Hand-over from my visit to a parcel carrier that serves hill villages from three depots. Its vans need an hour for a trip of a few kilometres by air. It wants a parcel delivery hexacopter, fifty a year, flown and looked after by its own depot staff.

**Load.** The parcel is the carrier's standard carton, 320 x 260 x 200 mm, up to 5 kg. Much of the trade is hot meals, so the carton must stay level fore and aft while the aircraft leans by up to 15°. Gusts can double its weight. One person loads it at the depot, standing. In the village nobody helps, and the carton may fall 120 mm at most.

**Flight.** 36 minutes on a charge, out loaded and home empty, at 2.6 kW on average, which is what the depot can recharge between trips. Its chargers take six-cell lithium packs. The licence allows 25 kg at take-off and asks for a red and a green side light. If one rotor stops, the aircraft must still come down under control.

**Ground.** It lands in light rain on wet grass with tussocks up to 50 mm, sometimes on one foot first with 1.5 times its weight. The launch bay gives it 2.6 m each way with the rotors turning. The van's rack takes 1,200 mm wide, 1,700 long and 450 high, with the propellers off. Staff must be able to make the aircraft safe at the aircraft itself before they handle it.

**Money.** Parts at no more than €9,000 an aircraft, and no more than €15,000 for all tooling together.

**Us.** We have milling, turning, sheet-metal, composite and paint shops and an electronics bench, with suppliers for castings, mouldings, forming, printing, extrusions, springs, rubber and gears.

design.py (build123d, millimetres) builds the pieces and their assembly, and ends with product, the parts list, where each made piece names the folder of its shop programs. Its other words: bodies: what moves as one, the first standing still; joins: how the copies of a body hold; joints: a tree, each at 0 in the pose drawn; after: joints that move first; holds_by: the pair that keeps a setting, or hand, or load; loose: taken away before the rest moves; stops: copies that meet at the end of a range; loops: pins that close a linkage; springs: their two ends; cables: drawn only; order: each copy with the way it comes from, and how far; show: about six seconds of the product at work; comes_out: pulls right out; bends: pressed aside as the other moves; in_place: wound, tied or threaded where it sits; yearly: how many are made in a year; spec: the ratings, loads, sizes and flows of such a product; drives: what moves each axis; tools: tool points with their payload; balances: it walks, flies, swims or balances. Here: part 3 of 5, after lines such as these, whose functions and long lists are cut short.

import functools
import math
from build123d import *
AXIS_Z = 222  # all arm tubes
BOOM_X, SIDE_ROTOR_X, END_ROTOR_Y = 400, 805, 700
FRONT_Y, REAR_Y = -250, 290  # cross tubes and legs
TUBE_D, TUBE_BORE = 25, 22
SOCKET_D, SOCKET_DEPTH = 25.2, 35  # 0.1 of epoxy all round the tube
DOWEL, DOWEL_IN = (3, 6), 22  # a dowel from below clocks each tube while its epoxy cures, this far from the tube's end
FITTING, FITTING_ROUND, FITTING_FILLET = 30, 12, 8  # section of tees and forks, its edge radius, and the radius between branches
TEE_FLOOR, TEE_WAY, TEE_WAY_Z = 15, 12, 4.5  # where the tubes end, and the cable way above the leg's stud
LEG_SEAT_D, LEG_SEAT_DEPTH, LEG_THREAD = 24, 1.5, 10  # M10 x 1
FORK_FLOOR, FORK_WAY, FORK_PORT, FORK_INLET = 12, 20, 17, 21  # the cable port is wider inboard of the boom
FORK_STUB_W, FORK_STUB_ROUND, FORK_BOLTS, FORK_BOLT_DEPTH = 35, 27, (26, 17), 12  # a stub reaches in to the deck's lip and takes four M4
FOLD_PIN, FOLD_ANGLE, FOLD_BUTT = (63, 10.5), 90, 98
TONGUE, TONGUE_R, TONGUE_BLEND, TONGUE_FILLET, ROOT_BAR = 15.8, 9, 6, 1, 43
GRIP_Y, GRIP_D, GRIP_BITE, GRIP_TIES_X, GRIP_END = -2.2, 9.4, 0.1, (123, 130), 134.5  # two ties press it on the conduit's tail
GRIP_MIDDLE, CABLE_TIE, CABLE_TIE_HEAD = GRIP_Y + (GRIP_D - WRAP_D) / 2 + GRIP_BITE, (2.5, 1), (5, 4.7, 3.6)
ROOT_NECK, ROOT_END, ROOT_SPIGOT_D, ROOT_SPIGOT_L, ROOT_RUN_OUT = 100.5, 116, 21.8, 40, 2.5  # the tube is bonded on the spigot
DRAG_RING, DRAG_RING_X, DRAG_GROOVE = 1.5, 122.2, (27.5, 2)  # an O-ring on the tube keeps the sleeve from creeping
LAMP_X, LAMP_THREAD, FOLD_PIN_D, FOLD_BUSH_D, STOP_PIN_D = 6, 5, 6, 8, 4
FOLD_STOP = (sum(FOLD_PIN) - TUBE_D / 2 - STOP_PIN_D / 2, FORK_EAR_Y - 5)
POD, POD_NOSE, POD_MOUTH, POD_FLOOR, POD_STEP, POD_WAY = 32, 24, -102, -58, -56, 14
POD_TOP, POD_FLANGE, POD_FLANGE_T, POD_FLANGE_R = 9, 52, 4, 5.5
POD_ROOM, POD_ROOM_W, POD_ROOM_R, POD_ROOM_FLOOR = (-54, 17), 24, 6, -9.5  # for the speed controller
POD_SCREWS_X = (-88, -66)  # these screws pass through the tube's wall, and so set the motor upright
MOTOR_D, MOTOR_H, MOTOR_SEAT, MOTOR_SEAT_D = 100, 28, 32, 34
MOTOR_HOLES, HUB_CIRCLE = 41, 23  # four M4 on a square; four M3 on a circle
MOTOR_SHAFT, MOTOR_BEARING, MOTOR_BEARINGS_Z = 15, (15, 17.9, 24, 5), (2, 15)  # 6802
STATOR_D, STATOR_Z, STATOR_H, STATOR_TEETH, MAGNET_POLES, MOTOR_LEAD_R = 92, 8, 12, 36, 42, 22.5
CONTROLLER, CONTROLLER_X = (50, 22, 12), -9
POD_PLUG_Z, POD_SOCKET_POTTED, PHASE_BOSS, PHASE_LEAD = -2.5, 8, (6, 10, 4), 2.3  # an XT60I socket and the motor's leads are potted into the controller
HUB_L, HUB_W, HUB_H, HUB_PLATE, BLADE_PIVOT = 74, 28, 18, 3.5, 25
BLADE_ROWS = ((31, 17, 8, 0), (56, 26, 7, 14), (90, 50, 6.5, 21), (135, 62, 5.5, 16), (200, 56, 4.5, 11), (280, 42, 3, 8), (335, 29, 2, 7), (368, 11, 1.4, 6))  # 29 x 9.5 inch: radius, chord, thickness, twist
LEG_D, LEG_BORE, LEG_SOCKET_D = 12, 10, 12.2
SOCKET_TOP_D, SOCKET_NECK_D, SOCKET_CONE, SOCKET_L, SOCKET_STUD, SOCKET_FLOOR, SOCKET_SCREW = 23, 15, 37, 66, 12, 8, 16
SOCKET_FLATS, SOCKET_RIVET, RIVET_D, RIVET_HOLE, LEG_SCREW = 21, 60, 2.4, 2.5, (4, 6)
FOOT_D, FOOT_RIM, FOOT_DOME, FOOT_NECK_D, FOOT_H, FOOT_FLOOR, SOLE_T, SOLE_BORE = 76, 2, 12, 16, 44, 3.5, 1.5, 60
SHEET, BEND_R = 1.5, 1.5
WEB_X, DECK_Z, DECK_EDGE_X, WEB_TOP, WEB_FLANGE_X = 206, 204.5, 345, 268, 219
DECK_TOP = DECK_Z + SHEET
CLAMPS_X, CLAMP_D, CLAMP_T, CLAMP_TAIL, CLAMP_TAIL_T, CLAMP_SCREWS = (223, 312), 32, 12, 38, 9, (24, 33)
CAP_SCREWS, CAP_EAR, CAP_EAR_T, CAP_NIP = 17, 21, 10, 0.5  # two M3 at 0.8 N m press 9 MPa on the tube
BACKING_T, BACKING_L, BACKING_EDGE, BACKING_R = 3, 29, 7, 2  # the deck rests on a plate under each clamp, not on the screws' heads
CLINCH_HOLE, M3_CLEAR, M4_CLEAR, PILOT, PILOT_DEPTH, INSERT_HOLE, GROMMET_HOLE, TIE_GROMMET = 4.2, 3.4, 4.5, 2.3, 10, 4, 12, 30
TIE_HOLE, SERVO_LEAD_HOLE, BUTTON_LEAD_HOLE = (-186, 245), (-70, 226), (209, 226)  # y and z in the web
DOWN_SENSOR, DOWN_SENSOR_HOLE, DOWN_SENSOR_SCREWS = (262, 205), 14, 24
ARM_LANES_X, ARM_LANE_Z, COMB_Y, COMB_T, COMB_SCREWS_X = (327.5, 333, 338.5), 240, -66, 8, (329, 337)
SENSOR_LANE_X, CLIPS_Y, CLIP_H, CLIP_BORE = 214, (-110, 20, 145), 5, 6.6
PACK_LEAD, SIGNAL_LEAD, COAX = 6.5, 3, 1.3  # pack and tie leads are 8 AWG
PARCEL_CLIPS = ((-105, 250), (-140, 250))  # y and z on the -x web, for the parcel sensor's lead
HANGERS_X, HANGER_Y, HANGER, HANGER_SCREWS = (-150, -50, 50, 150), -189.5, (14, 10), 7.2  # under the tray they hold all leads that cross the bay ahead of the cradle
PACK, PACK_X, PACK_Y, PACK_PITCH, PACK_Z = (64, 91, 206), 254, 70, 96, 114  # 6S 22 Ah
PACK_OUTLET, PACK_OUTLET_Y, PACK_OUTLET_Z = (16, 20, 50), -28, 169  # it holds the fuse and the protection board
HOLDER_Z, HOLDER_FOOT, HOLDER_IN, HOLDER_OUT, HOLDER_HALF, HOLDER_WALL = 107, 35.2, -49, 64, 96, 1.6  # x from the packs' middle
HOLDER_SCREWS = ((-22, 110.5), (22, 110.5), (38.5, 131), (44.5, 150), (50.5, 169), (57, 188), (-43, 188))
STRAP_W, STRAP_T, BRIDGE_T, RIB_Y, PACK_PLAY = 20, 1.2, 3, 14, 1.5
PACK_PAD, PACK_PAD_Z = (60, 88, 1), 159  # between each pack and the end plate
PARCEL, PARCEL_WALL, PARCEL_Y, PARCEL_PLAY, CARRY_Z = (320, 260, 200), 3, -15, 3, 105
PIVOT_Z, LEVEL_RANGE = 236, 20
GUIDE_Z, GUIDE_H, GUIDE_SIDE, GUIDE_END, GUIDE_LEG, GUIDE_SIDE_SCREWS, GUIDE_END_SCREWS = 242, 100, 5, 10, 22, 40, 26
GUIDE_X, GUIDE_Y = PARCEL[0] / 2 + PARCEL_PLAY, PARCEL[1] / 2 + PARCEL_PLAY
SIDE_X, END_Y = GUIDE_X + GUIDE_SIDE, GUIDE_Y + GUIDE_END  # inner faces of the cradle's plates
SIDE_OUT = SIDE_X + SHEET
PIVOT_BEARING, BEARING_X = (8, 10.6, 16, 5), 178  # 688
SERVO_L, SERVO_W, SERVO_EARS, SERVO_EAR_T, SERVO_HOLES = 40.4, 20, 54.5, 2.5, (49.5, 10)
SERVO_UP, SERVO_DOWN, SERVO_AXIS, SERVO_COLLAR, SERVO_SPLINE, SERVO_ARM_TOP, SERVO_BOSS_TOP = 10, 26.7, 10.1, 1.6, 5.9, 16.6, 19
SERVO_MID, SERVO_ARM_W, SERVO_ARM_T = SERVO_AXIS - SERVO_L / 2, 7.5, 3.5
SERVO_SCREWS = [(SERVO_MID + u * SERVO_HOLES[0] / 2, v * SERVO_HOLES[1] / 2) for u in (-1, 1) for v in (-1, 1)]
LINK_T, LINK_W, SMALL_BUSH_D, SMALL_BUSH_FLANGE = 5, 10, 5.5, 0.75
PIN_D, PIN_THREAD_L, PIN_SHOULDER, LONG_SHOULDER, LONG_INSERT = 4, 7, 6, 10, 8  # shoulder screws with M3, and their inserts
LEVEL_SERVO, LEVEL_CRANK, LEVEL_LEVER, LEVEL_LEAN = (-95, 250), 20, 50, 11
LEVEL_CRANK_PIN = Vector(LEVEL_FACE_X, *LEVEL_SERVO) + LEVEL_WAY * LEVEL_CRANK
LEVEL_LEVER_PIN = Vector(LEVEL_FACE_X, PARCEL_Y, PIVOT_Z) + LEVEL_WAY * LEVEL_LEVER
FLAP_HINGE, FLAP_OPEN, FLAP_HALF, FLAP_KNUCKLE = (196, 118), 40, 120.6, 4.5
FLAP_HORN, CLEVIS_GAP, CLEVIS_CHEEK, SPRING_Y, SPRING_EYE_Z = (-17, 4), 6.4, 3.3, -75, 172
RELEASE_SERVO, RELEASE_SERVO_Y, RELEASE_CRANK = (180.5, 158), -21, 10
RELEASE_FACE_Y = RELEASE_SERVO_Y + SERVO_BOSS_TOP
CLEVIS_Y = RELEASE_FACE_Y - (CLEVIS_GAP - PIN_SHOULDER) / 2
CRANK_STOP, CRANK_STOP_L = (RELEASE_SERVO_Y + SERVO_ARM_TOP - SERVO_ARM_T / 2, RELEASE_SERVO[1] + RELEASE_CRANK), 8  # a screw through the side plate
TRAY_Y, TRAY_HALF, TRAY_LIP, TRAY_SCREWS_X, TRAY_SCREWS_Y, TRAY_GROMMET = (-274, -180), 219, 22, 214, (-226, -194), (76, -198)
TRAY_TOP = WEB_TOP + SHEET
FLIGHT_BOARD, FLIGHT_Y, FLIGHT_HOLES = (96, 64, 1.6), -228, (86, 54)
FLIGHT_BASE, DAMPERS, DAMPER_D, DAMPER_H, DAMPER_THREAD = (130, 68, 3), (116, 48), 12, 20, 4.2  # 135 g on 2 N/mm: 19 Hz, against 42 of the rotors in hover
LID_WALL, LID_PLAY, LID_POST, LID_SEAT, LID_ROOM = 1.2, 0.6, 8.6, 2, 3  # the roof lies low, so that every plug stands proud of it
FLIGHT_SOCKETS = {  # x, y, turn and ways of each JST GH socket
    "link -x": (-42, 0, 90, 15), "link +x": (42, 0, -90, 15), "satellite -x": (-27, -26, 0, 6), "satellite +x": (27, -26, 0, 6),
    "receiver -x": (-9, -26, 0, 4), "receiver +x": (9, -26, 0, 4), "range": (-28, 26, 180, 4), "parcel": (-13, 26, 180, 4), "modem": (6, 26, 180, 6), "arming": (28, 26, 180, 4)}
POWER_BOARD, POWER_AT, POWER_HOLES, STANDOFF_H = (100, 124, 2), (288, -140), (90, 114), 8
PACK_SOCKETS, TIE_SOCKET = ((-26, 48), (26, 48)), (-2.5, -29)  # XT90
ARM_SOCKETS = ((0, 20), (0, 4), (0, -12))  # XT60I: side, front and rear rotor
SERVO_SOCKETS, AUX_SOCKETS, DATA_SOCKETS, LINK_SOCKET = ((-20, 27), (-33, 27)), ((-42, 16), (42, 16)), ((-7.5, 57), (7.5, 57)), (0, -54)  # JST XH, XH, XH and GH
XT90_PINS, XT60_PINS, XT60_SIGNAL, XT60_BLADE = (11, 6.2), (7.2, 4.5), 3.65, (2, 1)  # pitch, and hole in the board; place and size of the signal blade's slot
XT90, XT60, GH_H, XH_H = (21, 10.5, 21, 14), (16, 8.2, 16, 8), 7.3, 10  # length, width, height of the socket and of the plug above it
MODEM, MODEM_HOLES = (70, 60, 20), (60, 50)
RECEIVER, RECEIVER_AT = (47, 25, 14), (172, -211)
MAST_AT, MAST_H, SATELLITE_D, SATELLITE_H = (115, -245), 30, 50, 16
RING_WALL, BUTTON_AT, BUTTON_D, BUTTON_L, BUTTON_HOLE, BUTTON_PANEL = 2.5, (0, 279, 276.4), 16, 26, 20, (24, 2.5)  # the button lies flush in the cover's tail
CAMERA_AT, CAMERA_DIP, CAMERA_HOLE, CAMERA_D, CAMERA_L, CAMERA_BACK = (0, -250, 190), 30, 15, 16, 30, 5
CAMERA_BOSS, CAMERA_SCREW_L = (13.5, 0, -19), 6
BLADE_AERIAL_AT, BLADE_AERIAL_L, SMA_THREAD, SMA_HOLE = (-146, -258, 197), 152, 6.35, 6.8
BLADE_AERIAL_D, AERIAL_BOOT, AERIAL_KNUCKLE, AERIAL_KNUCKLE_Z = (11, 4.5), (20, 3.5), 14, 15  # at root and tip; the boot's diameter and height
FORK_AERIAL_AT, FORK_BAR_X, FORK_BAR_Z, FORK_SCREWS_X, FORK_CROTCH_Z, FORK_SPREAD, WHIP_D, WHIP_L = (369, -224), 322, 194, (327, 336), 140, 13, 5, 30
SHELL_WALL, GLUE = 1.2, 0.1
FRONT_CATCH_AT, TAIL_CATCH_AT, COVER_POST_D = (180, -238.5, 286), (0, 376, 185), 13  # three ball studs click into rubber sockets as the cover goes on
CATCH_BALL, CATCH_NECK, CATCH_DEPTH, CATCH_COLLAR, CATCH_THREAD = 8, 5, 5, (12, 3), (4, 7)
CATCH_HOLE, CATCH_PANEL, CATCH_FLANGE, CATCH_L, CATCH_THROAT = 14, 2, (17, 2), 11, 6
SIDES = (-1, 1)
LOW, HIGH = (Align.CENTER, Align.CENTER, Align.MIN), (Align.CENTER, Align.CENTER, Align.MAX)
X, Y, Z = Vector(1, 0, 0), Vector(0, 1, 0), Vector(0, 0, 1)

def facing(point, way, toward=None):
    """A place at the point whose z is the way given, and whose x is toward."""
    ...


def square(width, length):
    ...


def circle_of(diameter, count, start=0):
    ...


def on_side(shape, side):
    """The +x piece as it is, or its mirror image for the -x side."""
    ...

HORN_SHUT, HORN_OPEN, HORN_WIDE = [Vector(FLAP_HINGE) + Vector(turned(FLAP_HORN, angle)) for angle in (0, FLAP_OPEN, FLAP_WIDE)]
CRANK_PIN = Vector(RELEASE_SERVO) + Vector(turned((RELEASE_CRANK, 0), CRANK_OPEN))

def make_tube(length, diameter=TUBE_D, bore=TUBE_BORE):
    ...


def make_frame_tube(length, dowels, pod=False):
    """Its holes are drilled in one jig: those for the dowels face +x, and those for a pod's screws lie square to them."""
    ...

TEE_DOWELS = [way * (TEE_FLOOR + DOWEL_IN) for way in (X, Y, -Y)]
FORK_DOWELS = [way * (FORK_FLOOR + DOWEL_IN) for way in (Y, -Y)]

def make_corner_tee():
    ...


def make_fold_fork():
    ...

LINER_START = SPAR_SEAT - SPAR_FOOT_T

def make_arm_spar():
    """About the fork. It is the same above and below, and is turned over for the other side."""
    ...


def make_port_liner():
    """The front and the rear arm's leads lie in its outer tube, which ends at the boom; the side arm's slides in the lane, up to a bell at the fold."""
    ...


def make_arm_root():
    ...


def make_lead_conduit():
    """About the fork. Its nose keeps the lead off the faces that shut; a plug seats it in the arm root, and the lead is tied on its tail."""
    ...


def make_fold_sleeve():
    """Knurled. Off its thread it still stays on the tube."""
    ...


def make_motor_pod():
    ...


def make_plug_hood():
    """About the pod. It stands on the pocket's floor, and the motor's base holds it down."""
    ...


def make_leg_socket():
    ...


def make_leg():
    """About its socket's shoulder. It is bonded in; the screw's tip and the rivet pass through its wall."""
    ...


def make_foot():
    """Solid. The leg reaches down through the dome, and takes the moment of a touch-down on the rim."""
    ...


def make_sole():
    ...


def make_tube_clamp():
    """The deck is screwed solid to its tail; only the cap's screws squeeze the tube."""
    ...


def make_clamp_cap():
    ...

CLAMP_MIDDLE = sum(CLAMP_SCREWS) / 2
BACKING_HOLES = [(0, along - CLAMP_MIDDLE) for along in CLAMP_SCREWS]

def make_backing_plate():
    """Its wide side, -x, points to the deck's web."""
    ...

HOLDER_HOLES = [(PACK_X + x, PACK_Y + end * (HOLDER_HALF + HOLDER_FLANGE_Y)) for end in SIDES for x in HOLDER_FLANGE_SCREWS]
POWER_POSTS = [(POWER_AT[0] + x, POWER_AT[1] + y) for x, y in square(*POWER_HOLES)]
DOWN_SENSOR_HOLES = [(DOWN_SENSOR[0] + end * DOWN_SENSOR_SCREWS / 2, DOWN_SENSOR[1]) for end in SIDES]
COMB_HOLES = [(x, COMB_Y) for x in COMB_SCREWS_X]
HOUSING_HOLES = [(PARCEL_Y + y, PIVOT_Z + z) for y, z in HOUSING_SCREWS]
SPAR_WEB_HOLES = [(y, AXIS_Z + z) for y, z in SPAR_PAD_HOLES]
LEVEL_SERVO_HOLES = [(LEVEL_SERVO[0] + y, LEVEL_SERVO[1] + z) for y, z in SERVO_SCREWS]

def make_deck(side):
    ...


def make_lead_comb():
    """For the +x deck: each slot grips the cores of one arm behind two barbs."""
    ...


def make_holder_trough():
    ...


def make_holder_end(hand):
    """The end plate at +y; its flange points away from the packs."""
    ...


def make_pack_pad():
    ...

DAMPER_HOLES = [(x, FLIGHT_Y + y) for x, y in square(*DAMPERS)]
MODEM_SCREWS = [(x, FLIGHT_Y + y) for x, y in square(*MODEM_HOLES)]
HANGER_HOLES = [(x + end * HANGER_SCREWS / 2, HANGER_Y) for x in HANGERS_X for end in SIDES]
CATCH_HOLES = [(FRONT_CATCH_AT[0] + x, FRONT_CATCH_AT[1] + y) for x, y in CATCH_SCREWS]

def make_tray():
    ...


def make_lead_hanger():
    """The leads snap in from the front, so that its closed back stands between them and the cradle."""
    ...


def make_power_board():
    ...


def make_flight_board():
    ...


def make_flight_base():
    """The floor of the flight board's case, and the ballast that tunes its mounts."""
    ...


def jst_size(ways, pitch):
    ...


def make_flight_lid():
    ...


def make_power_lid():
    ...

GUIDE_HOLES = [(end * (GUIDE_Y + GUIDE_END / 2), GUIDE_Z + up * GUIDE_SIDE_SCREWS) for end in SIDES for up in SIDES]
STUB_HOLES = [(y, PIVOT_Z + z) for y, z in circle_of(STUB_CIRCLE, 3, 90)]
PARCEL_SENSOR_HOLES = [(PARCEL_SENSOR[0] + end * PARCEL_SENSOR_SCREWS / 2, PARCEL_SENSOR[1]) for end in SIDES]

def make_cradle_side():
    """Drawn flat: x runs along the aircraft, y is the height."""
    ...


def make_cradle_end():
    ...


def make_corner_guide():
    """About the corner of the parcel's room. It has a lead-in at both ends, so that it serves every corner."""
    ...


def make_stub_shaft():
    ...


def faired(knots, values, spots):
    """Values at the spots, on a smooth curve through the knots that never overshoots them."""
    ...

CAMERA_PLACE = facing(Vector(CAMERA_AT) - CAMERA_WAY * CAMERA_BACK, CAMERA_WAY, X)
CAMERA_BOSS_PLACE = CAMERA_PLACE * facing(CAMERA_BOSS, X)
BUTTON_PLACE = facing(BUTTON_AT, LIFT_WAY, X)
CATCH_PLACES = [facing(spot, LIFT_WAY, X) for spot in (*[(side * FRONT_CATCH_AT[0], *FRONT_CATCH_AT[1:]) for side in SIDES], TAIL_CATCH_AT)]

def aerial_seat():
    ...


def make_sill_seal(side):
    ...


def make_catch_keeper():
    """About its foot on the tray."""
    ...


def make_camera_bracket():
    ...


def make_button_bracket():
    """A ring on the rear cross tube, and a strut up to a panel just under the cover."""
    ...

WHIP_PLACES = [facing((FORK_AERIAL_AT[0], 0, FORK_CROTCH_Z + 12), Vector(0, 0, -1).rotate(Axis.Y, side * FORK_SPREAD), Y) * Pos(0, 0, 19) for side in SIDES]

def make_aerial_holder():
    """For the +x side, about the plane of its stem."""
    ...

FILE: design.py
# ---------------------------------------------------------------- bought units

def make_motor_base():
    with BuildPart() as base:
        Cylinder(34, 3, align=LOW)
        with PolarLocations(MOTOR_LEAD_R, 4):
            Cylinder(5, 10, mode=Mode.SUBTRACT)
        with Locations(*square(MOTOR_HOLES, MOTOR_HOLES)):
            Cylinder(4.5, STATOR_Z - 0.5, align=LOW)
            Hole(2)
        Cylinder(15, STATOR_Z + STATOR_H, align=LOW)
        Hole(MOTOR_BEARING[2] / 2)
        with Locations(Z * (MOTOR_BEARINGS_Z[0] + MOTOR_BEARING[3])):
            add(make_tube(MOTOR_BEARINGS_Z[1] - MOTOR_BEARINGS_Z[0] - MOTOR_BEARING[3], MOTOR_BEARING[2] + 1, MOTOR_BEARING[2] - 2))
    return base.part


def make_motor_stator():
    with BuildPart() as stator:
        with BuildSketch(Plane.XY.offset(STATOR_Z)):
            Circle(36)
            Circle(32, mode=Mode.SUBTRACT)
            with PolarLocations(0, 3, 30, 180):
                Rectangle(68, 3)
            Circle(17)
            Circle(15, mode=Mode.SUBTRACT)
            with PolarLocations(STATOR_D / 2 - 5.6, STATOR_TEETH):
                Rectangle(11, 5.4)
        extrude(amount=STATOR_H)
    return stator.part


def make_motor_bell():
    top = MOTOR_BEARINGS_Z[1] + MOTOR_BEARING[3]
    with BuildPart() as bell:
        with BuildSketch(Plane.XZ):
            Polygon((MOTOR_D / 2 - 1.7, 2), (MOTOR_D / 2, 2), (MOTOR_D / 2, MOTOR_H - 1.5), (MOTOR_D / 2 - 1.5, MOTOR_H), (MOTOR_SEAT_D / 2, MOTOR_H), (MOTOR_SEAT_D / 2, MOTOR_SEAT), (0, MOTOR_SEAT),
                    (0, 0.8), (MOTOR_BEARING[1] / 2, 0.8), (MOTOR_BEARING[1] / 2, MOTOR_BEARINGS_Z[0]), (MOTOR_SHAFT / 2, MOTOR_BEARINGS_Z[0]), (MOTOR_SHAFT / 2, top), (MOTOR_BEARING[1] / 2, top),
                    (MOTOR_BEARING[1] / 2, top + 2), (MOTOR_SEAT_D / 2, top + 2), (MOTOR_SEAT_D / 2 + 3, MOTOR_H - 3), (MOTOR_D / 2 - 1.7, MOTOR_H - 3), align=None)
        revolve(axis=Axis.Z)
        with BuildSketch(Plane.XY.offset(MOTOR_H)) as vents:
            Circle(MOTOR_D / 2 - 7)
            Circle(MOTOR_SEAT_D / 2 + 6, mode=Mode.SUBTRACT)
            with PolarLocations(0, 3, angular_range=180):
                Rectangle(MOTOR_D, 9, mode=Mode.SUBTRACT)
            fillet(vents.vertices(), 3)
        extrude(amount=-3, mode=Mode.SUBTRACT)
        with Locations(*[(x, y, MOTOR_SEAT) for x, y in circle_of(HUB_CIRCLE, 4, 45)]):
            Hole(1.5, 8.5)
    return bell.part


def make_motor_magnets():
    with BuildPart() as magnets:
        with BuildSketch(Plane.XY.offset(STATOR_Z - 0.5)):
            Circle(MOTOR_D / 2 - 1.7)
            Circle(STATOR_D / 2 + 0.5, mode=Mode.SUBTRACT)
            with PolarLocations(STATOR_D / 2 + 0.5, MAGNET_POLES):
                Rectangle(2.6, 1, mode=Mode.SUBTRACT)
        extrude(amount=STATOR_H + 1)
    return magnets.part


def make_inner_ring(bearing):
    return make_tube(bearing[3], bearing[1], bearing[0])


def make_outer_ring(bearing):
    return make_tube(bearing[3], bearing[2], bearing[1] + 0.1)


def blade_section(radius, chord, thick, twist):
    """A cambered aerofoil across the blade; it leads toward +y."""
    shape = ((-0.6, 0.06), (-0.3, 0.55), (0.05, 0.85), (0.3, 0.62), (0.4, 0.1), (0.3, -0.18), (0.05, -0.15), (-0.3, -0.05), (-0.6, -0.06))
    points = [Vector(radius, u * chord, (v - 0.3) * thick).rotate(Axis.X, twist) + Z * HUB_H / 2 for u, v in shape]
    return Face(Wire([Edge.make_spline(points, parameters=[0, 3, 6.5, 9, 10.5, 12, 14.5, 18, 21]), Edge.make_line(points[-1], points[0])]))


def make_propeller(hand):
    """Hand 1 turns anticlockwise seen from above."""
    radii = [BLADE_ROWS[0][0] + (BLADE_ROWS[-1][0] - BLADE_ROWS[0][0]) * k / 16 for k in range(17)]
    rows = zip(radii, *[faired([row[0] for row in BLADE_ROWS], [row[k] for row in BLADE_ROWS], radii) for k in (1, 2, 3)])
    with BuildPart() as blade:
        loft([blade_section(*row) for row in rows])
    with BuildPart() as propeller:
        with BuildSketch(Plane.XY, Plane.XY.offset(HUB_H - HUB_PLATE)):
            SlotOverall(HUB_L, HUB_W)
        extrude(amount=HUB_PLATE)
        Box(HUB_W - 4, HUB_W - 2, HUB_H, align=LOW)
        with Locations((-BLADE_PIVOT, 0), (BLADE_PIVOT, 0)):
            Cylinder(11.5, HUB_H, align=LOW)
        with PolarLocations(0, 2):
            add(blade.part)
        with Locations((-BLADE_PIVOT, 0), (BLADE_PIVOT, 0)):
            Hole(2.5)
        with Locations(*circle_of(HUB_CIRCLE, 4, 45)):
            Hole(1.6)
    return on_side(propeller.part, hand)


def make_block(size, corner, align=LOW, holes=(), hole_depth=0):
    """A cased unit with rounded corners and M3 holes in its face at z = 0."""
    with BuildPart() as block:
        Box(*size, align=align)
        fillet(block.edges().filter_by(Axis.Z), corner)
        if holes:
            with Locations(*holes):
                Cylinder(1.5, 2 * hole_depth, mode=Mode.SUBTRACT)
    return block.part


POD_SOCKET = facing((CONTROLLER_X - CONTROLLER[0] / 2 + POD_SOCKET_POTTED, 0, POD_PLUG_Z), -X, -Y)  # about the pod
PHASE_OUTLET = Vector(CONTROLLER_X + CONTROLLER[0] / 2 - PHASE_BOSS[0] - 1, 0, POD_ROOM_FLOOR + CONTROLLER[2] + PHASE_BOSS[2] / 2)


def make_controller():
    with BuildPart() as controller:
        with Locations((CONTROLLER_X, 0, POD_ROOM_FLOOR)):
            add(make_block(CONTROLLER, 4))
        with Locations(PHASE_OUTLET):
            Box(*PHASE_BOSS, align=(Align.MIN, Align.CENTER, Align.CENTER))
        with Locations(POD_SOCKET):
            add(make_xt_socket(XT60, XT60_PINS))
    return controller.part


def make_sensor(size, screws, lens):
    """A cased sensor that looks along -z through the sheet it is screwed to."""
    with BuildPart() as sensor:
        add(make_block(size, 2, LOW, [(end * screws / 2, 0) for end in SIDES], 6))
        Cylinder(lens / 2, SHEET - 0.2, align=HIGH)
    return sensor.part


def make_pack():
    with BuildPart() as pack:
        Box(*PACK, align=LOW)
        fillet(pack.edges().filter_by(Axis.Z), 5)
        with Locations((PACK[0] / 2, PACK_OUTLET_Y, PACK_OUTLET_Z)):
            Box(*PACK_OUTLET, align=(Align.MIN, Align.CENTER, Align.CENTER))
    return pack.part


def make_strap():
    with BuildPart() as strap:
        with BuildSketch(Plane.XZ):
            with Locations((0, (PACK[2] - BRIDGE_T) / 2)):
                RectangleRounded(PACK[0] + 2 * STRAP_T, PACK[2] + BRIDGE_T + 2 * STRAP_T, STRAP_T)
                Rectangle(PACK[0], PACK[2] + BRIDGE_T, mode=Mode.SUBTRACT)
        extrude(amount=STRAP_W / 2, both=True)
    return strap.part


def make_parcel():
    with BuildPart() as carton:
        Box(*PARCEL, align=LOW)
        fillet(carton.edges(), 2)
        with Locations(Z * PARCEL[2] / 2):
            Box(*[size - 2 * PARCEL_WALL for size in PARCEL], mode=Mode.SUBTRACT)
        with Locations(Z * PARCEL[2]):
            Box(PARCEL[0], 1.5, PARCEL_WALL, align=HIGH, mode=Mode.SUBTRACT)  # where the top flaps meet
    return carton.part


def make_servo_case():
    with BuildPart() as case:
        with Locations((SERVO_MID, 0, -SERVO_DOWN)):
            Box(SERVO_L, SERVO_W, SERVO_UP + SERVO_DOWN, align=LOW)
        fillet(case.edges().filter_by(Axis.Z), 1)
        with BuildSketch():
            with Locations((SERVO_MID, 0)):
                RectangleRounded(SERVO_EARS, SERVO_W, 1.6)
            with Locations(*SERVO_SCREWS):
                Circle(2.2, mode=Mode.SUBTRACT)
        extrude(amount=SERVO_EAR_T)
        with Locations(Z * SERVO_UP):
            Cylinder(6.5, SERVO_COLLAR, align=LOW)
        with Locations(Z * (SERVO_UP + SERVO_COLLAR)):
            Hole(SERVO_SPLINE / 2 + 0.05, 6)
    return case.part


def make_servo_arm(radius):
    """The output shaft with its aluminium arm along +x, and a tapped boss at the radius."""
    with BuildPart() as arm:
        with Locations(Z * SERVO_ARM_TOP):
            Cylinder(SERVO_SPLINE / 2, SERVO_ARM_TOP - SERVO_UP - SERVO_COLLAR + 5.9, align=HIGH)
            Cylinder(4.5, SERVO_ARM_TOP - SERVO_UP - SERVO_COLLAR - 0.1, align=HIGH)
            Cylinder(2.7, 1.5, align=LOW)
        with BuildSketch(Plane.XY.offset(SERVO_ARM_TOP)):
            with Locations((radius / 2, 0)):
                SlotCenterToCenter(radius, SERVO_ARM_W)
        extrude(amount=-SERVO_ARM_T)
        with Locations((radius, 0, SERVO_BOSS_TOP)):
            Cylinder(3.5, 4, align=HIGH)
            Hole(1.5, 6)
    return arm.part


def make_xt_socket(size, pins):
    """Keyed by two cut corners."""
    with BuildPart() as body:
        Box(*size[:3], align=LOW)
        chamfer(body.edges().filter_by(Axis.Z).group_by(Axis.X)[0], size[1] / 3)
        with BuildSketch(Plane.XY.offset(size[2])):
            add(xt_nose(size))
        extrude(amount=-size[2] / 2, mode=Mode.SUBTRACT)
        with GridLocations(pins[0], 0, 2, 1):
            Cylinder(pins[1] / 2 - 0.1, POWER_BOARD[2] + 1, align=HIGH)
    return body.part


def xt_nose(size, grip=0):
    with BuildSketch() as nose:
        Rectangle(size[0] - 2 + grip, size[1] - 2 + grip)
        chamfer(nose.vertices().group_by(Axis.X)[0], size[1] / 3 - 0.6)
    return nose.sketch


def make_xt_plug(size):
    with BuildPart() as plug:
        with Locations(Z * size[2]):
            Box(size[0], size[1], size[3], align=LOW)
        chamfer(plug.edges().filter_by(Axis.Z).group_by(Axis.X)[0], size[1] / 3)
        with BuildSketch(Plane.XY.offset(size[2])):
            add(xt_nose(size, 0.06))
        extrude(amount=-size[2] / 2)
    return plug.part


def make_jst(ways, pitch, height):
    """An upright socket with its plug in it."""
    with BuildPart() as pair:
        Box(*jst_size(ways, pitch), height * 0.6, align=LOW)
        Box((ways - 1) * pitch + 2.6, 3 if pitch < 2 else 4, height, align=LOW)
        with Locations((0, -2, height * 0.6)):
            Box((ways - 1) * pitch * 0.6, 1.4, height * 0.3, align=LOW)
    return pair.part

def make_satellite_receiver():
    with BuildPart() as puck:
        Cylinder(SATELLITE_D / 2, SATELLITE_H, align=LOW)
        fillet(puck.edges().sort_by(Axis.Z)[-1], 6)
        Cylinder(2, 8, align=HIGH)
    return puck.part


def make_damper():
    with BuildPart() as damper:
        Cylinder(DAMPER_D / 2, DAMPER_H, align=LOW)
        with Locations((0, 0, 0), (0, 0, DAMPER_H)):
            Cylinder(1.5, 2 * DAMPER_THREAD, mode=Mode.SUBTRACT)
    return damper.part


def make_camera():
    with BuildPart() as camera:
        Cylinder(CAMERA_D / 2, CAMERA_L, align=HIGH)
        chamfer(camera.edges().sort_by(Axis.Z)[-1], 1.5)
        Hole(4.5, 1)
    return camera.part


def make_lamp():
    with BuildPart() as lamp:
        Cylinder(8, 9, align=LOW)
        fillet(lamp.edges().sort_by(Axis.Z)[-1], 6.5)
        Cylinder(LAMP_THREAD / 2, 5, align=HIGH)
    return lamp.part


def make_aerial_jack():
    """An SMA bulkhead jack; z = 0 lies on the outer face of the nose."""
    with BuildPart() as jack:
        with Locations(-Z * (SHELL_WALL + GLUE + 0.1)):
            Cylinder(5.5, 1, align=HIGH)
            Box(6, 6, 5, align=HIGH)
            Cylinder(SMA_THREAD / 2, 9.4, align=LOW)
    return jack.part


def make_blade_aerial():
    """It screws on the jack, over which its boot flares, and is folded at its knuckle to lie along the nose."""
    level = Vector((aerial_seat().inverse() * Pos(-X) * aerial_seat()).position)
    with BuildPart() as aerial:
        with Locations(Z * 0.5):
            Cylinder(6, AERIAL_KNUCKLE_Z, align=LOW)
        with Locations(Z * 1):
            Cone(AERIAL_BOOT[0] / 2, 6, AERIAL_BOOT[1], align=LOW)
        with Locations(facing(Z * AERIAL_KNUCKLE_Z, level.cross(Z))):
            Cylinder(AERIAL_KNUCKLE / 2, AERIAL_KNUCKLE)
        with Locations(facing(Z * AERIAL_KNUCKLE_Z, level)):
            Cone(*[diameter / 2 for diameter in BLADE_AERIAL_D], BLADE_AERIAL_L, align=LOW)
        Cylinder(SMA_THREAD / 2, 8.5, align=LOW, mode=Mode.SUBTRACT)
        Cylinder(4.9, 2.2, align=LOW, mode=Mode.SUBTRACT)  # room for the jack's nut
    return aerial.part


def make_button_body():
    with BuildPart() as body:
        Cylinder(9, 2, align=LOW)
        chamfer(body.edges().sort_by(Axis.Z)[-1], 0.8)
        Cylinder(BUTTON_D / 2, 15, align=HIGH)
        Cylinder(7, BUTTON_L, align=HIGH)
        with Locations(Z * 2):
            Hole(6.05, 5)
    return body.part


def make_button():
    with BuildPart() as button:
        with Locations(-Z * 0.5):
            Cylinder(6, 2.8, align=LOW)
    return button.part


# ---------------------------------------------------------------- standard parts

def make_screw(diameter, length, head, height, key, domed=False):
    with BuildPart() as screw:
        Cylinder(head / 2, height, align=LOW)
        if domed:
            fillet(screw.edges().sort_by(Axis.Z)[-1], height * 0.8)
        else:
            chamfer(screw.edges().sort_by(Axis.Z)[-1], height * 0.1)
        Cylinder(diameter / 2, length, align=HIGH)
        chamfer(screw.edges().sort_by(Axis.Z)[0], diameter * 0.12)
        with BuildSketch(Plane.XY.offset(height)):
            RegularPolygon(key / 2, 6, major_radius=False)
        extrude(amount=-height * 0.55, mode=Mode.SUBTRACT)
    return screw.part


@functools.cache
def make_button_screw(diameter, length):
    return make_screw(diameter, length, 1.9 * diameter, 0.55 * diameter, {3: 2, 4: 2.5}[diameter], True)


@functools.cache
def make_cap_screw(diameter, length):
    return make_screw(diameter, length, 1.5 * diameter + 1, diameter, {3: 2.5, 4: 3}[diameter])


@functools.cache
def make_tapping_screw():
    with BuildPart() as screw:
        Cylinder(2.75, 2.4, align=LOW)
        fillet(screw.edges().sort_by(Axis.Z)[-1], 1)
        Cylinder(1.45, 7.2, align=HIGH)
        with Locations(-Z * 7.2):
            Cone(0.3, 1.45, 2.3, align=HIGH)
        with Locations(Z * 2.4), PolarLocations(0, 2, angular_range=180):
            Box(3, 0.7, 1.3, align=HIGH, mode=Mode.SUBTRACT)
    return screw.part


@functools.cache
def make_shoulder_screw(diameter, length, thread, thread_length, head, height, key):
    """z = 0 is the end of the shoulder."""
    with BuildPart() as screw:
        with Locations(Z * length):
            add(make_screw(thread, length + thread_length, head, height, key))
        Cylinder(diameter / 2 - 0.005, length, align=LOW)
    return screw.part


def make_o_ring(bore, cord):
    with BuildPart() as ring:
        Torus((bore + cord) / 2, cord / 2)
    return ring.part


def make_blind_rivet(diameter, grip):
    """Drawn set, with its mandrel in it."""
    with BuildPart() as rivet:
        Cylinder(diameter + 0.1, 1, align=LOW)
        fillet(rivet.edges().sort_by(Axis.Z)[-1], 0.7)
        Cylinder(diameter / 2, grip + 1, align=HIGH)
        with Locations(-Z * (grip + 0.3)):
            Cone(0.54 * diameter, 0.73 * diameter, diameter, align=HIGH)
        with Locations(Z):
            Hole(0.32 * diameter, 0.7)
    return rivet.part


def make_set_screw(diameter, length):
    with BuildPart() as screw:
        Cylinder(diameter / 2, length, align=HIGH)
        chamfer(screw.edges().sort_by(Axis.Z)[0], diameter * 0.12)
        with BuildSketch():
            RegularPolygon(diameter / 4, 6, major_radius=False)
        extrude(amount=-1.5, mode=Mode.SUBTRACT)
    return screw.part


def make_nut(diameter, flats, height, collar=0):
    with BuildPart() as nut:
        with BuildSketch():
            RegularPolygon(flats / 2, 6, major_radius=False)
        extrude(amount=height)
        if collar:
            Cylinder(flats / 2 - 0.3, height + collar, align=LOW)
        Hole(diameter / 2)
    return nut.part


@functools.cache
def make_clinch_nut():
    with BuildPart() as nut:
        Cylinder(3.15, 1.5, align=LOW)
        Cylinder(CLINCH_HOLE / 2, 0.9, align=HIGH)
        Hole(1.5)
    return nut.part


@functools.cache
def make_insert(length, diameter=3):
    with BuildPart() as insert:
        Cylinder((diameter + 1) / 2, length, align=HIGH)
        Hole(diameter / 2)
    return insert.part


def make_dowel(diameter, length):
    with BuildPart() as dowel:
        Cylinder(diameter / 2, length, align=LOW)
        chamfer(dowel.edges().filter_by(GeomType.CIRCLE), diameter / 10)
    return dowel.part


def make_bush(bore, outside, length, flange, flange_t):
    with BuildPart() as bush:
        Cylinder(outside / 2, length - flange_t, align=HIGH)
        chamfer(bush.edges().sort_by(Axis.Z)[0], 0.3)
        Cylinder(flange / 2, flange_t, align=LOW)
        Hole(bore / 2 + 0.02)
    return bush.part


def make_spring_pin(diameter, length):
    with BuildPart() as pin:
        Cylinder(diameter / 2, length, align=LOW)
        chamfer(pin.edges().filter_by(GeomType.CIRCLE), diameter / 10)
        Hole(diameter * 0.3)
        Box(diameter * 0.12, diameter, length, align=(Align.CENTER, Align.MIN, Align.MIN), mode=Mode.SUBTRACT)
    return pin.part


def make_grommet(hole):
    with BuildPart() as grommet:
        Cylinder(hole / 2 + 2, 2, align=LOW)
        fillet(grommet.edges().sort_by(Axis.Z)[-1], 1.5)
        Cylinder(hole / 2, SHEET, align=HIGH)
        with Locations(-Z * SHEET):
            Cone(hole / 2 - 0.5, hole / 2 + 0.7, 2.5, align=HIGH)
        Hole(hole / 2 - 2)
    return grommet.part


def make_lead_clip(bore):
    with BuildPart() as clip:
        with BuildSketch(Plane.XZ):
            Rectangle(9, 1.5, align=(Align.CENTER, Align.MIN))
            Rectangle(2, CLIP_H, align=(Align.CENTER, Align.MIN))
            with Locations((0, CLIP_H)):
                Circle(bore / 2 + 1)
                Circle(bore / 2, mode=Mode.SUBTRACT)
                Rectangle(min(2.5, 0.7 * bore), CLIP_H, align=(Align.CENTER, Align.MIN), mode=Mode.SUBTRACT)
        extrude(amount=6, both=True)
    return clip.part


def make_cable_tie(bundle):
    """Drawn closed round a bundle along z, with its head toward +x and its tail cut off."""
    (width, thick), (along, across, high) = CABLE_TIE, CABLE_TIE_HEAD
    with BuildPart() as tie:
        Cylinder(bundle / 2 + thick, width)
        with Locations(X * bundle / 2):
            Box(high, along, across, align=(Align.MIN, Align.CENTER, Align.CENTER))
        Hole(bundle / 2)
    return tie.part


def make_ball_stud():
    """z = 0 lies on the post."""
    ball = -CATCH_COLLAR[1] - CATCH_FLANGE[1] - CATCH_DEPTH
    with BuildPart() as stud:
        with BuildSketch():
            RegularPolygon(CATCH_COLLAR[0] / 2, 6)
        extrude(amount=-CATCH_COLLAR[1])
        Cylinder(CATCH_THREAD[0] / 2, CATCH_THREAD[1], align=LOW)
        Cylinder(CATCH_NECK / 2, -ball, align=HIGH)
        with Locations(Z * ball):
            Sphere(CATCH_BALL / 2)
    return stud.part


def make_catch_socket():
    """z = 0 lies on the keeper's panel. A cone leads the ball in past the throat."""
    (flange, top), body = CATCH_FLANGE, CATCH_HOLE / 2
    with BuildPart() as cup:
        with BuildSketch(Plane.XZ):
            Polygon((0, -CATCH_L), (body - 1.5, -CATCH_L), (body + 1, -CATCH_PANEL), (body, -CATCH_PANEL), (body, 0), (flange / 2, 0), (flange / 2, top), (CATCH_BALL / 2 + 0.5, top),
                    (CATCH_THROAT / 2, -1), (CATCH_THROAT / 2, -CATCH_DEPTH), (0, -CATCH_DEPTH), align=None)
        revolve(axis=Axis.Z)
        with Locations(-Z * CATCH_DEPTH):
            Sphere(CATCH_BALL / 2, mode=Mode.SUBTRACT)
    return cup.part


# ---------------------------------------------------------------- places

def half_turn(side):
    """Pieces that serve both sides are drawn for +x and turned about the upright."""
    return Rot(0, 0, 90 - 90 * side)


def handed(side, point):
    return Vector(side * point[0], *point[1:])


def on_web(side, spots, outer=True):
    """Places on one face of a deck's web, facing away from it."""
    return [facing((side * (WEB_X + SHEET * outer), y, z), X * (side if outer else -side)) for y, z in spots]


def on_deck(side, spots, upper=True):
    return [facing((side * x, y, DECK_TOP if upper else DECK_Z), Z if upper else -Z) for x, y in spots]


def both(function, *arguments):
    return [place for side in SIDES for place in function(side, *arguments)]


def within(places, *inner):
    return [place * own for place in places for own in inner]


def release_place(point, y, way=Y, toward=None):
    """A place in the plane of the +x release linkage."""
    return facing((point.X, y, point.Y), way, toward and (toward.X, 0, toward.Y))


CORNERS = [(side, y) for side in SIDES for y in (FRONT_Y, REAR_Y)]
TEES = [Pos(side * BOOM_X, y, AXIS_Z) * half_turn(-side) for side, y in CORNERS]
FORKS = [Pos(side * BOOM_X, 0, AXIS_Z) * half_turn(side) for side in SIDES]
SPARS = [Pos(side * BOOM_X, 0, AXIS_Z) * Rot(0, 90 - 90 * side, 0) for side in SIDES]
FEET = [Pos(side * BOOM_X, y) for side, y in CORNERS]
LEG_SEAT_Z = AXIS_Z - FITTING / 2 + LEG_SEAT_DEPTH
TUBE_LENGTHS = {
    "Front boom tube": -FRONT_Y - TEE_FLOOR - FORK_FLOOR, "Rear boom tube": REAR_Y - TEE_FLOOR - FORK_FLOOR,
    "Front arm tube": END_ROTOR_Y + POD_FLOOR + FRONT_Y - TEE_FLOOR, "Rear arm tube": END_ROTOR_Y + POD_FLOOR - REAR_Y - TEE_FLOOR,
    "Side arm tube": SIDE_ROTOR_X + POD_FLOOR - BOOM_X - ROOT_END, "Cross tube": 2 * (BOOM_X - TEE_FLOOR)}
LEG_L = LEG_SEAT_Z - SOCKET_FLOOR - FOOT_FLOOR
LEGS = within(FEET, Pos(Z * LEG_SEAT_Z))

ROTORS = {  # x, y, the way its arm points, the way it turns seen from above, and where its blades stand
    "front rotor -x": (-BOOM_X, -END_ROTOR_Y, -90, -1, 45), "front rotor +x": (BOOM_X, -END_ROTOR_Y, -90, 1, -45),
    "side rotor -x": (-SIDE_ROTOR_X, 0, 180, 1, -10), "side rotor +x": (SIDE_ROTOR_X, 0, 0, -1, -10),
    "rear rotor -x": (-BOOM_X, END_ROTOR_Y, 90, -1, -45), "rear rotor +x": (BOOM_X, END_ROTOR_Y, 90, 1, 45)}
PODS = [Location((x, y, AXIS_Z), heading) for x, y, heading, _, _ in ROTORS.values()]
MOTORS = within(PODS, Pos(Z * POD_TOP))
BELLS = [Location((x, y, AXIS_Z + POD_TOP), blades) for x, y, _, _, blades in ROTORS.values()]
HUBS = within(BELLS, Pos(Z * MOTOR_SEAT))
HANDS = [rotor[3] for rotor in ROTORS.values()]

CLAMPS = [facing((side * x, y, AXIS_Z), X * way, Y * way) for side in SIDES for y, way in ((FRONT_Y, 1), (REAR_Y, -1)) for x in CLAMPS_X]
BACKINGS = [Pos(side * x, y + way * CLAMP_MIDDLE, DECK_Z - BACKING_T) * half_turn(side) for side in SIDES for y, way in ((FRONT_Y, 1), (REAR_Y, -1)) for x in CLAMPS_X]
HOLDERS = [Pos(side * PACK_X, PACK_Y) * half_turn(side) for side in SIDES]
PACKS = within(HOLDERS, *[Pos(0, end * PACK_PITCH / 2, PACK_Z) for end in SIDES])
POWER_Z = DECK_Z + STANDOFF_H
POWER_BOARDS = [Pos(side * POWER_AT[0], POWER_AT[1], POWER_Z) for side in SIDES]
POWER_FACES = within(POWER_BOARDS, Pos(Z * POWER_BOARD[2]))
FLIGHT_FLOOR = Pos(0, FLIGHT_Y, TRAY_TOP + DAMPER_H)
FLIGHT_PLACE = FLIGHT_FLOOR * Pos(Z * STANDOFF_H)
FLIGHT_FACE = FLIGHT_PLACE * Pos(Z * FLIGHT_BOARD[2])
FLIGHT_PLUGS = {ways: [FLIGHT_FACE * Location((x, y), turn) for x, y, turn, count in FLIGHT_SOCKETS.values() if count == ways] for ways in (4, 6, 15)}
AERIAL_HOLDERS = [Pos(0, FORK_AERIAL_AT[1]) * half_turn(side) for side in SIDES]

CRADLE = [Pos(0, PARCEL_Y) * half_turn(side) for side in SIDES]
CRADLE_ENDS = within(CRADLE, facing((0, END_Y, GUIDE_Z), Y, X))
GUIDES = within(CRADLE, Pos(GUIDE_X, GUIDE_Y, GUIDE_Z), Pos(GUIDE_X, -GUIDE_Y, GUIDE_Z) * Rot(180, 0, 0))
PIVOTS = within(CRADLE, facing((0, 0, PIVOT_Z), X, Y))
RELEASE_SERVOS = within(CRADLE, facing((RELEASE_SERVO[0], RELEASE_SERVO_Y, RELEASE_SERVO[1]), Y, Z))
FLAPS = within(CRADLE, Pos(FLAP_HINGE[0], 0, FLAP_HINGE[1]) * Rot(0, -FLAP_OPEN, 0))
FLAP_PINS = within(FLAPS, *[facing(Y * end * FLAP_HALF, Y * end) for end in SIDES], facing((FLAP_HORN[0], CLEVIS_Y, FLAP_HORN[1]), Y))
LINK_FACE = SMALL_BUSH_FLANGE + 0.1  # from the crank's boss to the link
LEVEL_SERVO_PLACE = facing((WEB_X, *LEVEL_SERVO), -X, Y)
LINK_EYES = within(CRADLE, *[release_place(pin, RELEASE_FACE_Y) for pin in (CRANK_PIN, HORN_OPEN)]) + [facing(pin, -X) for pin in (LEVEL_CRANK_PIN, LEVEL_LEVER_PIN)]


def inside_cradle(spots):
    """Screw places on the inner face of the +x side plate."""
    return [facing((SIDE_X, y, z), -X) for y, z in spots]


def frame_tube(name):
    length = TUBE_LENGTHS[name]
    if "arm" in name:
        return make_frame_tube(length, [DOWEL_IN], pod=True)
    seats = [length / 2 + x for x in (-CLAMPS_X[1], 0, CLAMPS_X[1])] if name == "Cross tube" else []  # they locate the decks and a bracket
    return make_frame_tube(length, [DOWEL_IN, length - DOWEL_IN, *seats])


def at(places, shape):
    return [place * shape for place in places]


if __name__ == "__main__":
    tubes = {name: frame_tube(name) for name in TUBE_LENGTHS}
    dowel, standoff = make_dowel(*DOWEL), make_tube(STANDOFF_H, CLINCH_HOLE, 3)
    holder_ends = {hand: make_holder_end(hand) for hand in SIDES}
    link_pin, long_pin = [make_shoulder_screw(PIN_D, shoulder, 3, PIN_THREAD_L, 7, 3, 2) for shoulder in (PIN_SHOULDER, LONG_SHOULDER)]
    assembly = Compound(children=[
        *at(TEES, make_corner_tee()),  # Corner tee
        *at(FORKS, make_fold_fork()),  # Fold fork
        *at(FORKS, make_port_liner()),  # Port liner
        *at(SPARS, make_arm_spar()),  # Arm spar
        *at(within(SPARS, *[facing((LINER_START, y, z), -X) for y, z in square(*FORK_BOLTS)]), make_cap_screw(4, 20)),  # Spar bolt
        *at(both(on_web, SPAR_WEB_HOLES, False), make_button_screw(4, 10)),  # Spar screw
        *at([facing((side * BOOM_X, -FORK_FLOOR, AXIS_Z), -Y, -Z) for side in SIDES], tubes["Front boom tube"]),  # Front boom tube
        *at([facing((side * BOOM_X, FORK_FLOOR, AXIS_Z), Y, -Z) for side in SIDES], tubes["Rear boom tube"]),  # Rear boom tube
        *at([facing((side * BOOM_X, FRONT_Y - TEE_FLOOR, AXIS_Z), -Y, -Z) for side in SIDES], tubes["Front arm tube"]),  # Front arm tube
        *at([facing((side * BOOM_X, REAR_Y + TEE_FLOOR, AXIS_Z), Y, -Z) for side in SIDES], tubes["Rear arm tube"]),  # Rear arm tube
        *at([facing((TEE_FLOOR - BOOM_X, y, AXIS_Z), X, -Z) for y in (FRONT_Y, REAR_Y)], tubes["Cross tube"]),  # Cross tube
        *at(within(FORKS, facing(X * ROOT_END, X, -Z)), tubes["Side arm tube"]),  # Side arm tube
        *at(within(TEES, *[Pos(spot - Z * FITTING / 2) for spot in TEE_DOWELS]), dowel),  # Tee dowel
        *at(within(FORKS, *[Pos(spot - Z * FITTING / 2) for spot in FORK_DOWELS]), dowel),  # Fork dowel
        *at(within(FORKS, Pos(ROOT_END + DOWEL_IN, 0, 0.2 - TUBE_D / 2)), dowel),  # Root dowel
        *at(FORKS, make_arm_root()),  # Arm root
        *at(FORKS, make_lead_conduit()),  # Lead conduit
        *at(within(FORKS, *[facing((x, GRIP_MIDDLE, 0), X, Y) for x in GRIP_TIES_X]), make_cable_tie(GRIP_D)),  # Cable tie
        *at(within(FORKS, *[facing((*FOLD_PIN, end * TONGUE / 2), Z * end) for end in SIDES]), make_bush(FOLD_PIN_D, FOLD_BUSH_D, 8, 12, 1)),  # Fold bush
        *at(within(FORKS, Pos(*FOLD_PIN, -FITTING / 2)), make_shoulder_screw(FOLD_PIN_D, FITTING, 5, 9.5, 10, 4.5, 3)),  # Fold pin
        *at(within(FORKS, facing((*FOLD_PIN, -FITTING / 2), -Z)), make_nut(5, 8, 4.7, 1.5)),  # Fold nut
        *at(within(FORKS, Pos(*FOLD_STOP, -FITTING / 2)), make_dowel(STOP_PIN_D, FITTING)),  # Stop pin
        *at(FORKS, make_fold_sleeve()),  # Fold sleeve
        *at(within(FORKS, facing(X * DRAG_RING_X, X)), make_o_ring(TUBE_D, DRAG_RING)),  # Drag ring
        FORKS[0] * Pos(LAMP_X, 0, FITTING / 2) * make_lamp(),  # Green lamp-1
        FORKS[1] * Pos(LAMP_X, 0, FITTING / 2) * make_lamp(),  # Red lamp-1
        *at(LEGS, make_leg_socket()),  # Leg socket
        *at(within(LEGS, facing((0, 2 - LEG_D / 2 - LEG_SCREW[1], -SOCKET_SCREW), -Y)), make_set_screw(*LEG_SCREW)),  # Leg screw
        *at(within(LEGS, facing((SOCKET_NECK_D / 2, 0, -SOCKET_RIVET), X)), make_blind_rivet(RIVET_D, (SOCKET_NECK_D - LEG_BORE) / 2)),  # Leg rivet
        *at(LEGS, make_leg()),  # Leg
        *at(FEET, make_foot()),  # Foot
        *at(FEET, make_sole()),  # Sole
        *at(PODS, make_motor_pod()),  # Motor pod
        *at(within(PODS, *[facing((x, end * POD / 2, 0), Y * end) for x in POD_SCREWS_X for end in SIDES]), make_button_screw(3, 6)),  # Pod screw
        *at(PODS, make_controller()),  # Speed controller
        *at(within(PODS, POD_SOCKET), make_xt_plug(XT60)),  # Pod plug
        *at(PODS, make_plug_hood()),  # Plug hood
        *at(MOTORS, make_motor_base()),  # Motor base
        *at(MOTORS, make_motor_stator()),  # Motor stator
        *at(within(MOTORS, *[Pos(Z * z) for z in MOTOR_BEARINGS_Z]), make_outer_ring(MOTOR_BEARING)),  # Motor bearing outer ring
        *at(within(BELLS, *[Pos(Z * z) for z in MOTOR_BEARINGS_Z]), make_inner_ring(MOTOR_BEARING)),  # Motor bearing inner ring
        *at(BELLS, make_motor_bell()),  # Motor bell
        *at(BELLS, make_motor_magnets()),  # Motor magnets
        *at(within(PODS, *[facing((x, y, POD_TOP - POD_FLANGE_T), -Z) for x, y in square(MOTOR_HOLES, MOTOR_HOLES)]), make_cap_screw(4, 10)),  # Motor screw
        *at([hub for hub, hand in zip(HUBS, HANDS) if hand < 0], make_propeller(-1)),  # Clockwise propeller
        *at([hub for hub, hand in zip(HUBS, HANDS) if hand > 0], make_propeller(1)),  # Anticlockwise propeller
        *at(within(HUBS, *[Pos(end * BLADE_PIVOT, 0, HUB_H) for end in SIDES]), make_screw(5, HUB_H, 9.5, 2.8, 3, True)),  # Blade bolt
        *at(within(HUBS, *[Pos(x, y, HUB_H) for x, y in circle_of(HUB_CIRCLE, 4, 45)]), make_cap_screw(3, 25)),  # Hub screw
        *at(CLAMPS, make_tube_clamp()),  # Tube clamp
        *at(BACKINGS, make_backing_plate()),  # Backing plate
        *at(within(BACKINGS, *[facing((x, y, 0), -Z) for x, y in BACKING_HOLES]), make_button_screw(4, 12)),  # Clamp screw
        *at(within(CLAMPS[1::2], facing(-Y * CLAMP_D / 2, Y)), dowel),  # Clamp dowel
        *at(CLAMPS, make_clamp_cap()),  # Clamp cap
        *at(within(CLAMPS, *[facing((end * CAP_SCREWS, CAP_EAR_T, 0), Y) for end in SIDES]), make_cap_screw(3, 16)),  # Cap screw
        make_deck(-1),  # Left deck-1
        make_deck(1),  # Right deck-1
        *at(both(on_deck, HOLDER_HOLES), make_clinch_nut()),  # Holder nut
        *at(both(on_web, HOUSING_HOLES, False), make_clinch_nut()),  # Housing nut
        *at(on_web(1, LEVEL_SERVO_HOLES), make_clinch_nut()),  # Servo nut
        *at([facing((side * TRAY_SCREWS_X, y, WEB_TOP - SHEET), -Z) for side in SIDES for y in TRAY_SCREWS_Y], make_clinch_nut()),  # Tray nut
        *at([Pos(side * x, y, DECK_Z) for side in SIDES for x, y in POWER_POSTS], standoff),  # Standoff
        *at(both(on_web, [SERVO_LEAD_HOLE]) + [Pos(handed(side, (*TRAY_GROMMET, TRAY_TOP))) for side in SIDES] + on_web(1, [BUTTON_LEAD_HOLE]), make_grommet(GROMMET_HOLE)),  # Grommet
        *at(both(on_web, [TIE_HOLE]), make_grommet(TIE_GROMMET)),  # Tie grommet
        make_sill_seal(-1),  # Left sill seal-1
        make_sill_seal(1),  # Right sill seal-1
        *at([Pos(Y * COMB_Y) * half_turn(side) for side in SIDES], make_lead_comb()),  # Lead comb
        *at(both(on_deck, COMB_HOLES, False), make_tapping_screw()),  # Comb screw
        *at([Pos(side * SENSOR_LANE_X, y, DECK_TOP) for side in SIDES for y in CLIPS_Y], make_lead_clip(CLIP_BORE)),  # Lead clip
        *at([facing((-WEB_X, y, z), X, Z) for y, z in PARCEL_CLIPS], make_lead_clip(SIGNAL_LEAD)),  # Sensor clip
        *at(HOLDERS, make_holder_trough()),  # Holder trough
        *at(within(HOLDERS, Pos(Y * HOLDER_HALF)), holder_ends[1]),  # Holder end A
        *at(within(HOLDERS, Pos(-Y * HOLDER_HALF) * half_turn(-1)), holder_ends[-1]),  # Holder end B
        *at(within(HOLDERS, *[facing((x, end * (HOLDER_HALF + SHEET), z), Y * end) for end in (1, -1) for x, z in HOLDER_SCREWS]), make_tapping_screw()),  # Holder screw
        *at(within(both(on_deck, HOLDER_HOLES, False), Pos(Z * SHEET)), make_button_screw(3, 6)),  # Flange screw
        *at(within(HOLDERS, *[facing((0, end * HOLDER_HALF, PACK_PAD_Z), -Y * end, X) for end in (1, -1)]), make_pack_pad()),  # Pack pad
        *at(PACKS, make_pack()),  # Battery pack
        *at(PACKS, make_strap()),  # Pack strap
        *at(POWER_BOARDS, make_power_board()),  # Power board
        *at(POWER_FACES, make_power_lid()),  # Power lid
        *at(within(POWER_FACES, *[Pos(*spot, LID_SEAT) for spot in square(*POWER_HOLES)]), make_button_screw(3, 8)),  # Power board screw
        *at(within(POWER_FACES, *[Pos(spot) for spot in PACK_SOCKETS]), make_xt_socket(XT90, XT90_PINS)),  # Pack socket
        *at(within(POWER_FACES, *[Pos(spot) for spot in PACK_SOCKETS]), make_xt_plug(XT90)),  # Pack plug
        *at(within(POWER_FACES, Pos(TIE_SOCKET)), make_xt_socket(XT90, XT90_PINS)),  # Tie socket
        *at(within(POWER_FACES, Pos(TIE_SOCKET)), make_xt_plug(XT90)),  # Tie plug
        *at(within(POWER_FACES, *[Pos(spot) for spot in ARM_SOCKETS]), make_xt_socket(XT60, XT60_PINS)),  # Arm socket
        *at(within(POWER_FACES, *[Pos(spot) for spot in ARM_SOCKETS]), make_xt_plug(XT60)),  # Arm plug
        *at(within(POWER_FACES, *[Pos(spot) for spot in SERVO_SOCKETS]), make_jst(3, 2.5, XH_H)),  # Servo connector
        *at(within(POWER_FACES, *[Pos(spot) for spot in AUX_SOCKETS]), make_jst(2, 2.5, XH_H)),  # Supply connector
        *at(within(POWER_FACES, *[Pos(spot) for spot in DATA_SOCKETS]), make_jst(4, 2.5, XH_H)),  # Data connector
        *at(within(POWER_FACES, Pos(LINK_SOCKET)) + FLIGHT_PLUGS[15], make_jst(15, 1.25, GH_H)),  # Link connector
        *at(FLIGHT_PLUGS[6], make_jst(6, 1.25, GH_H)),  # Six-way connector
        *at(FLIGHT_PLUGS[4], make_jst(4, 1.25, GH_H)),  # Four-way connector
        make_tray(),  # Avionics tray-1
        *at([Pos(side * TRAY_SCREWS_X, y, TRAY_TOP) for side in SIDES for y in TRAY_SCREWS_Y], make_button_screw(3, 6)),  # Tray screw
        *at([Pos(x, HANGER_Y) for x in HANGERS_X], make_lead_hanger()),  # Lead hanger
        *at([Pos(x, y, TRAY_TOP) for x, y in HANGER_HOLES], make_tapping_screw()),  # Hanger screw
        *at([Pos(handed(side, (*FRONT_CATCH_AT[:2], TRAY_TOP))) for side in SIDES], make_catch_keeper()),  # Catch keeper
        *at([facing((side * x, y, WEB_TOP), -Z) for side in SIDES for x, y in CATCH_HOLES], make_tapping_screw()),  # Keeper screw
        *at(CATCH_PLACES, make_catch_socket()),  # Catch socket
        *at([Pos(x, y, TRAY_TOP) for x, y in DAMPER_HOLES], make_damper()),  # Damper
        *at([facing((x, y, WEB_TOP), -Z) for x, y in DAMPER_HOLES], make_button_screw(3, 5)),  # Damper screw
        FLIGHT_FLOOR * make_flight_base(),  # Flight base-1
        *at(within([FLIGHT_FLOOR], *[Pos(*spot, FLIGHT_BASE[2]) for spot in square(*DAMPERS)]), make_button_screw(3, 6)),  # Base screw
        *at(within([FLIGHT_FLOOR], *[Pos(spot) for spot in square(*FLIGHT_HOLES)]), standoff),  # Flight standoff
        FLIGHT_PLACE * make_flight_board(),  # Flight board-1
        FLIGHT_FACE * make_flight_lid(),  # Flight lid-1
        *at(within([FLIGHT_FACE], *[Pos(*spot, LID_SEAT) for spot in square(*FLIGHT_HOLES)]), make_button_screw(3, 8)),  # Flight board screw
        Pos(0, FLIGHT_Y, WEB_TOP) * make_block(MODEM, 4, HIGH, square(*MODEM_HOLES), 6),  # Modem-1
        *at([Pos(x, y, TRAY_TOP) for x, y in MODEM_SCREWS], make_button_screw(3, 6)),  # Modem screw
        *at([Pos(handed(side, (*RECEIVER_AT, TRAY_TOP))) for side in SIDES], make_block(RECEIVER, 2)),  # Receiver
        *at([Pos(handed(side, (*MAST_AT, TRAY_TOP))) for side in SIDES], make_tube(MAST_H, 8, 4)),  # Mast
        *at([facing(handed(side, (*MAST_AT, WEB_TOP)), -Z) for side in SIDES], make_button_screw(4, 10)),  # Mast screw
        *at([Pos(handed(side, (*MAST_AT, TRAY_TOP + MAST_H))) for side in SIDES], make_satellite_receiver()),  # Satellite receiver

        Pos(handed(-1, (*DOWN_SENSOR, DECK_TOP))) * make_sensor((32, 20, 18), DOWN_SENSOR_SCREWS, 12),  # Range sensor-1
        Pos(handed(1, (*DOWN_SENSOR, DECK_TOP))) * make_sensor((32, 24, 22), DOWN_SENSOR_SCREWS, 13),  # Landing camera-1
        *at(both(on_deck, DOWN_SENSOR_HOLES, False) + within(CRADLE[:1], *inside_cradle(PARCEL_SENSOR_HOLES)), make_button_screw(3, 6)),  # Sensor screw
        BUTTON_PLACE * make_button_body(),  # Arming switch-1
        BUTTON_PLACE * make_button(),  # Arming button-1
        BUTTON_PLACE * Pos(-Z * (BUTTON_PANEL[1] + 3)) * make_nut(BUTTON_D, 18, 3),  # Switch nut-1
        make_button_bracket(),  # Button bracket-1
        *at([Pos(0, y, AXIS_Z - SOCKET_D / 2 - RING_WALL) for y in (FRONT_Y, REAR_Y)], dowel),  # Bracket dowel
        make_camera_bracket(),  # Camera bracket-1
        CAMERA_PLACE * make_camera(),  # Front camera-1
        CAMERA_BOSS_PLACE * make_insert(5),  # Camera insert-1
        CAMERA_BOSS_PLACE * Pos(Z * (CAMERA_D / 2 + CAMERA_SCREW_L - CAMERA_BOSS[0])) * make_set_screw(3, CAMERA_SCREW_L),  # Camera screw-1
        *at(AERIAL_HOLDERS, make_aerial_holder()),  # Aerial holder
        *at(within(AERIAL_HOLDERS, *WHIP_PLACES), make_dowel(WHIP_D, WHIP_L)),  # Whip aerial
        *at(both(on_deck, [(x, FORK_AERIAL_AT[1]) for x in FORK_SCREWS_X]), make_tapping_screw()),  # Aerial screw
        *at(within(CRADLE, facing(X * SIDE_X, X, Y)), make_cradle_side()),  # Cradle side
        *at(within(CRADLE, facing((SIDE_OUT, *CRANK_STOP), X)), make_clinch_nut()),  # Stop nut
        *at(within(CRADLE, *inside_cradle([CRANK_STOP])), make_button_screw(3, CRANK_STOP_L)),  # Crank stop
        *at(CRADLE_ENDS, make_cradle_end()),  # Cradle end
        *at(GUIDES, make_corner_guide()),  # Corner guide
        *at(within(CRADLE, *[facing((SIDE_OUT, y, z), X) for y, z in GUIDE_HOLES]), make_tapping_screw()),  # Side screw
        *at(within(CRADLE_ENDS, *[Pos(x, y, SHEET) for x, y in square(2 * GUIDE_X, 2 * GUIDE_END_SCREWS)]), make_tapping_screw()),  # End screw
        *at(within(PIVOTS, Pos(Z * SIDE_OUT)), make_stub_shaft()),  # Stub shaft
        *at(within(CRADLE, *inside_cradle(STUB_HOLES)), make_button_screw(3, 6)),  # Stub screw
        *at(within(PIVOTS, Pos(Z * BEARING_X)), make_inner_ring(PIVOT_BEARING)),  # Pivot bearing inner ring
        *at(within(PIVOTS, Pos(Z * BEARING_X)), make_outer_ring(PIVOT_BEARING)),  # Pivot bearing outer ring
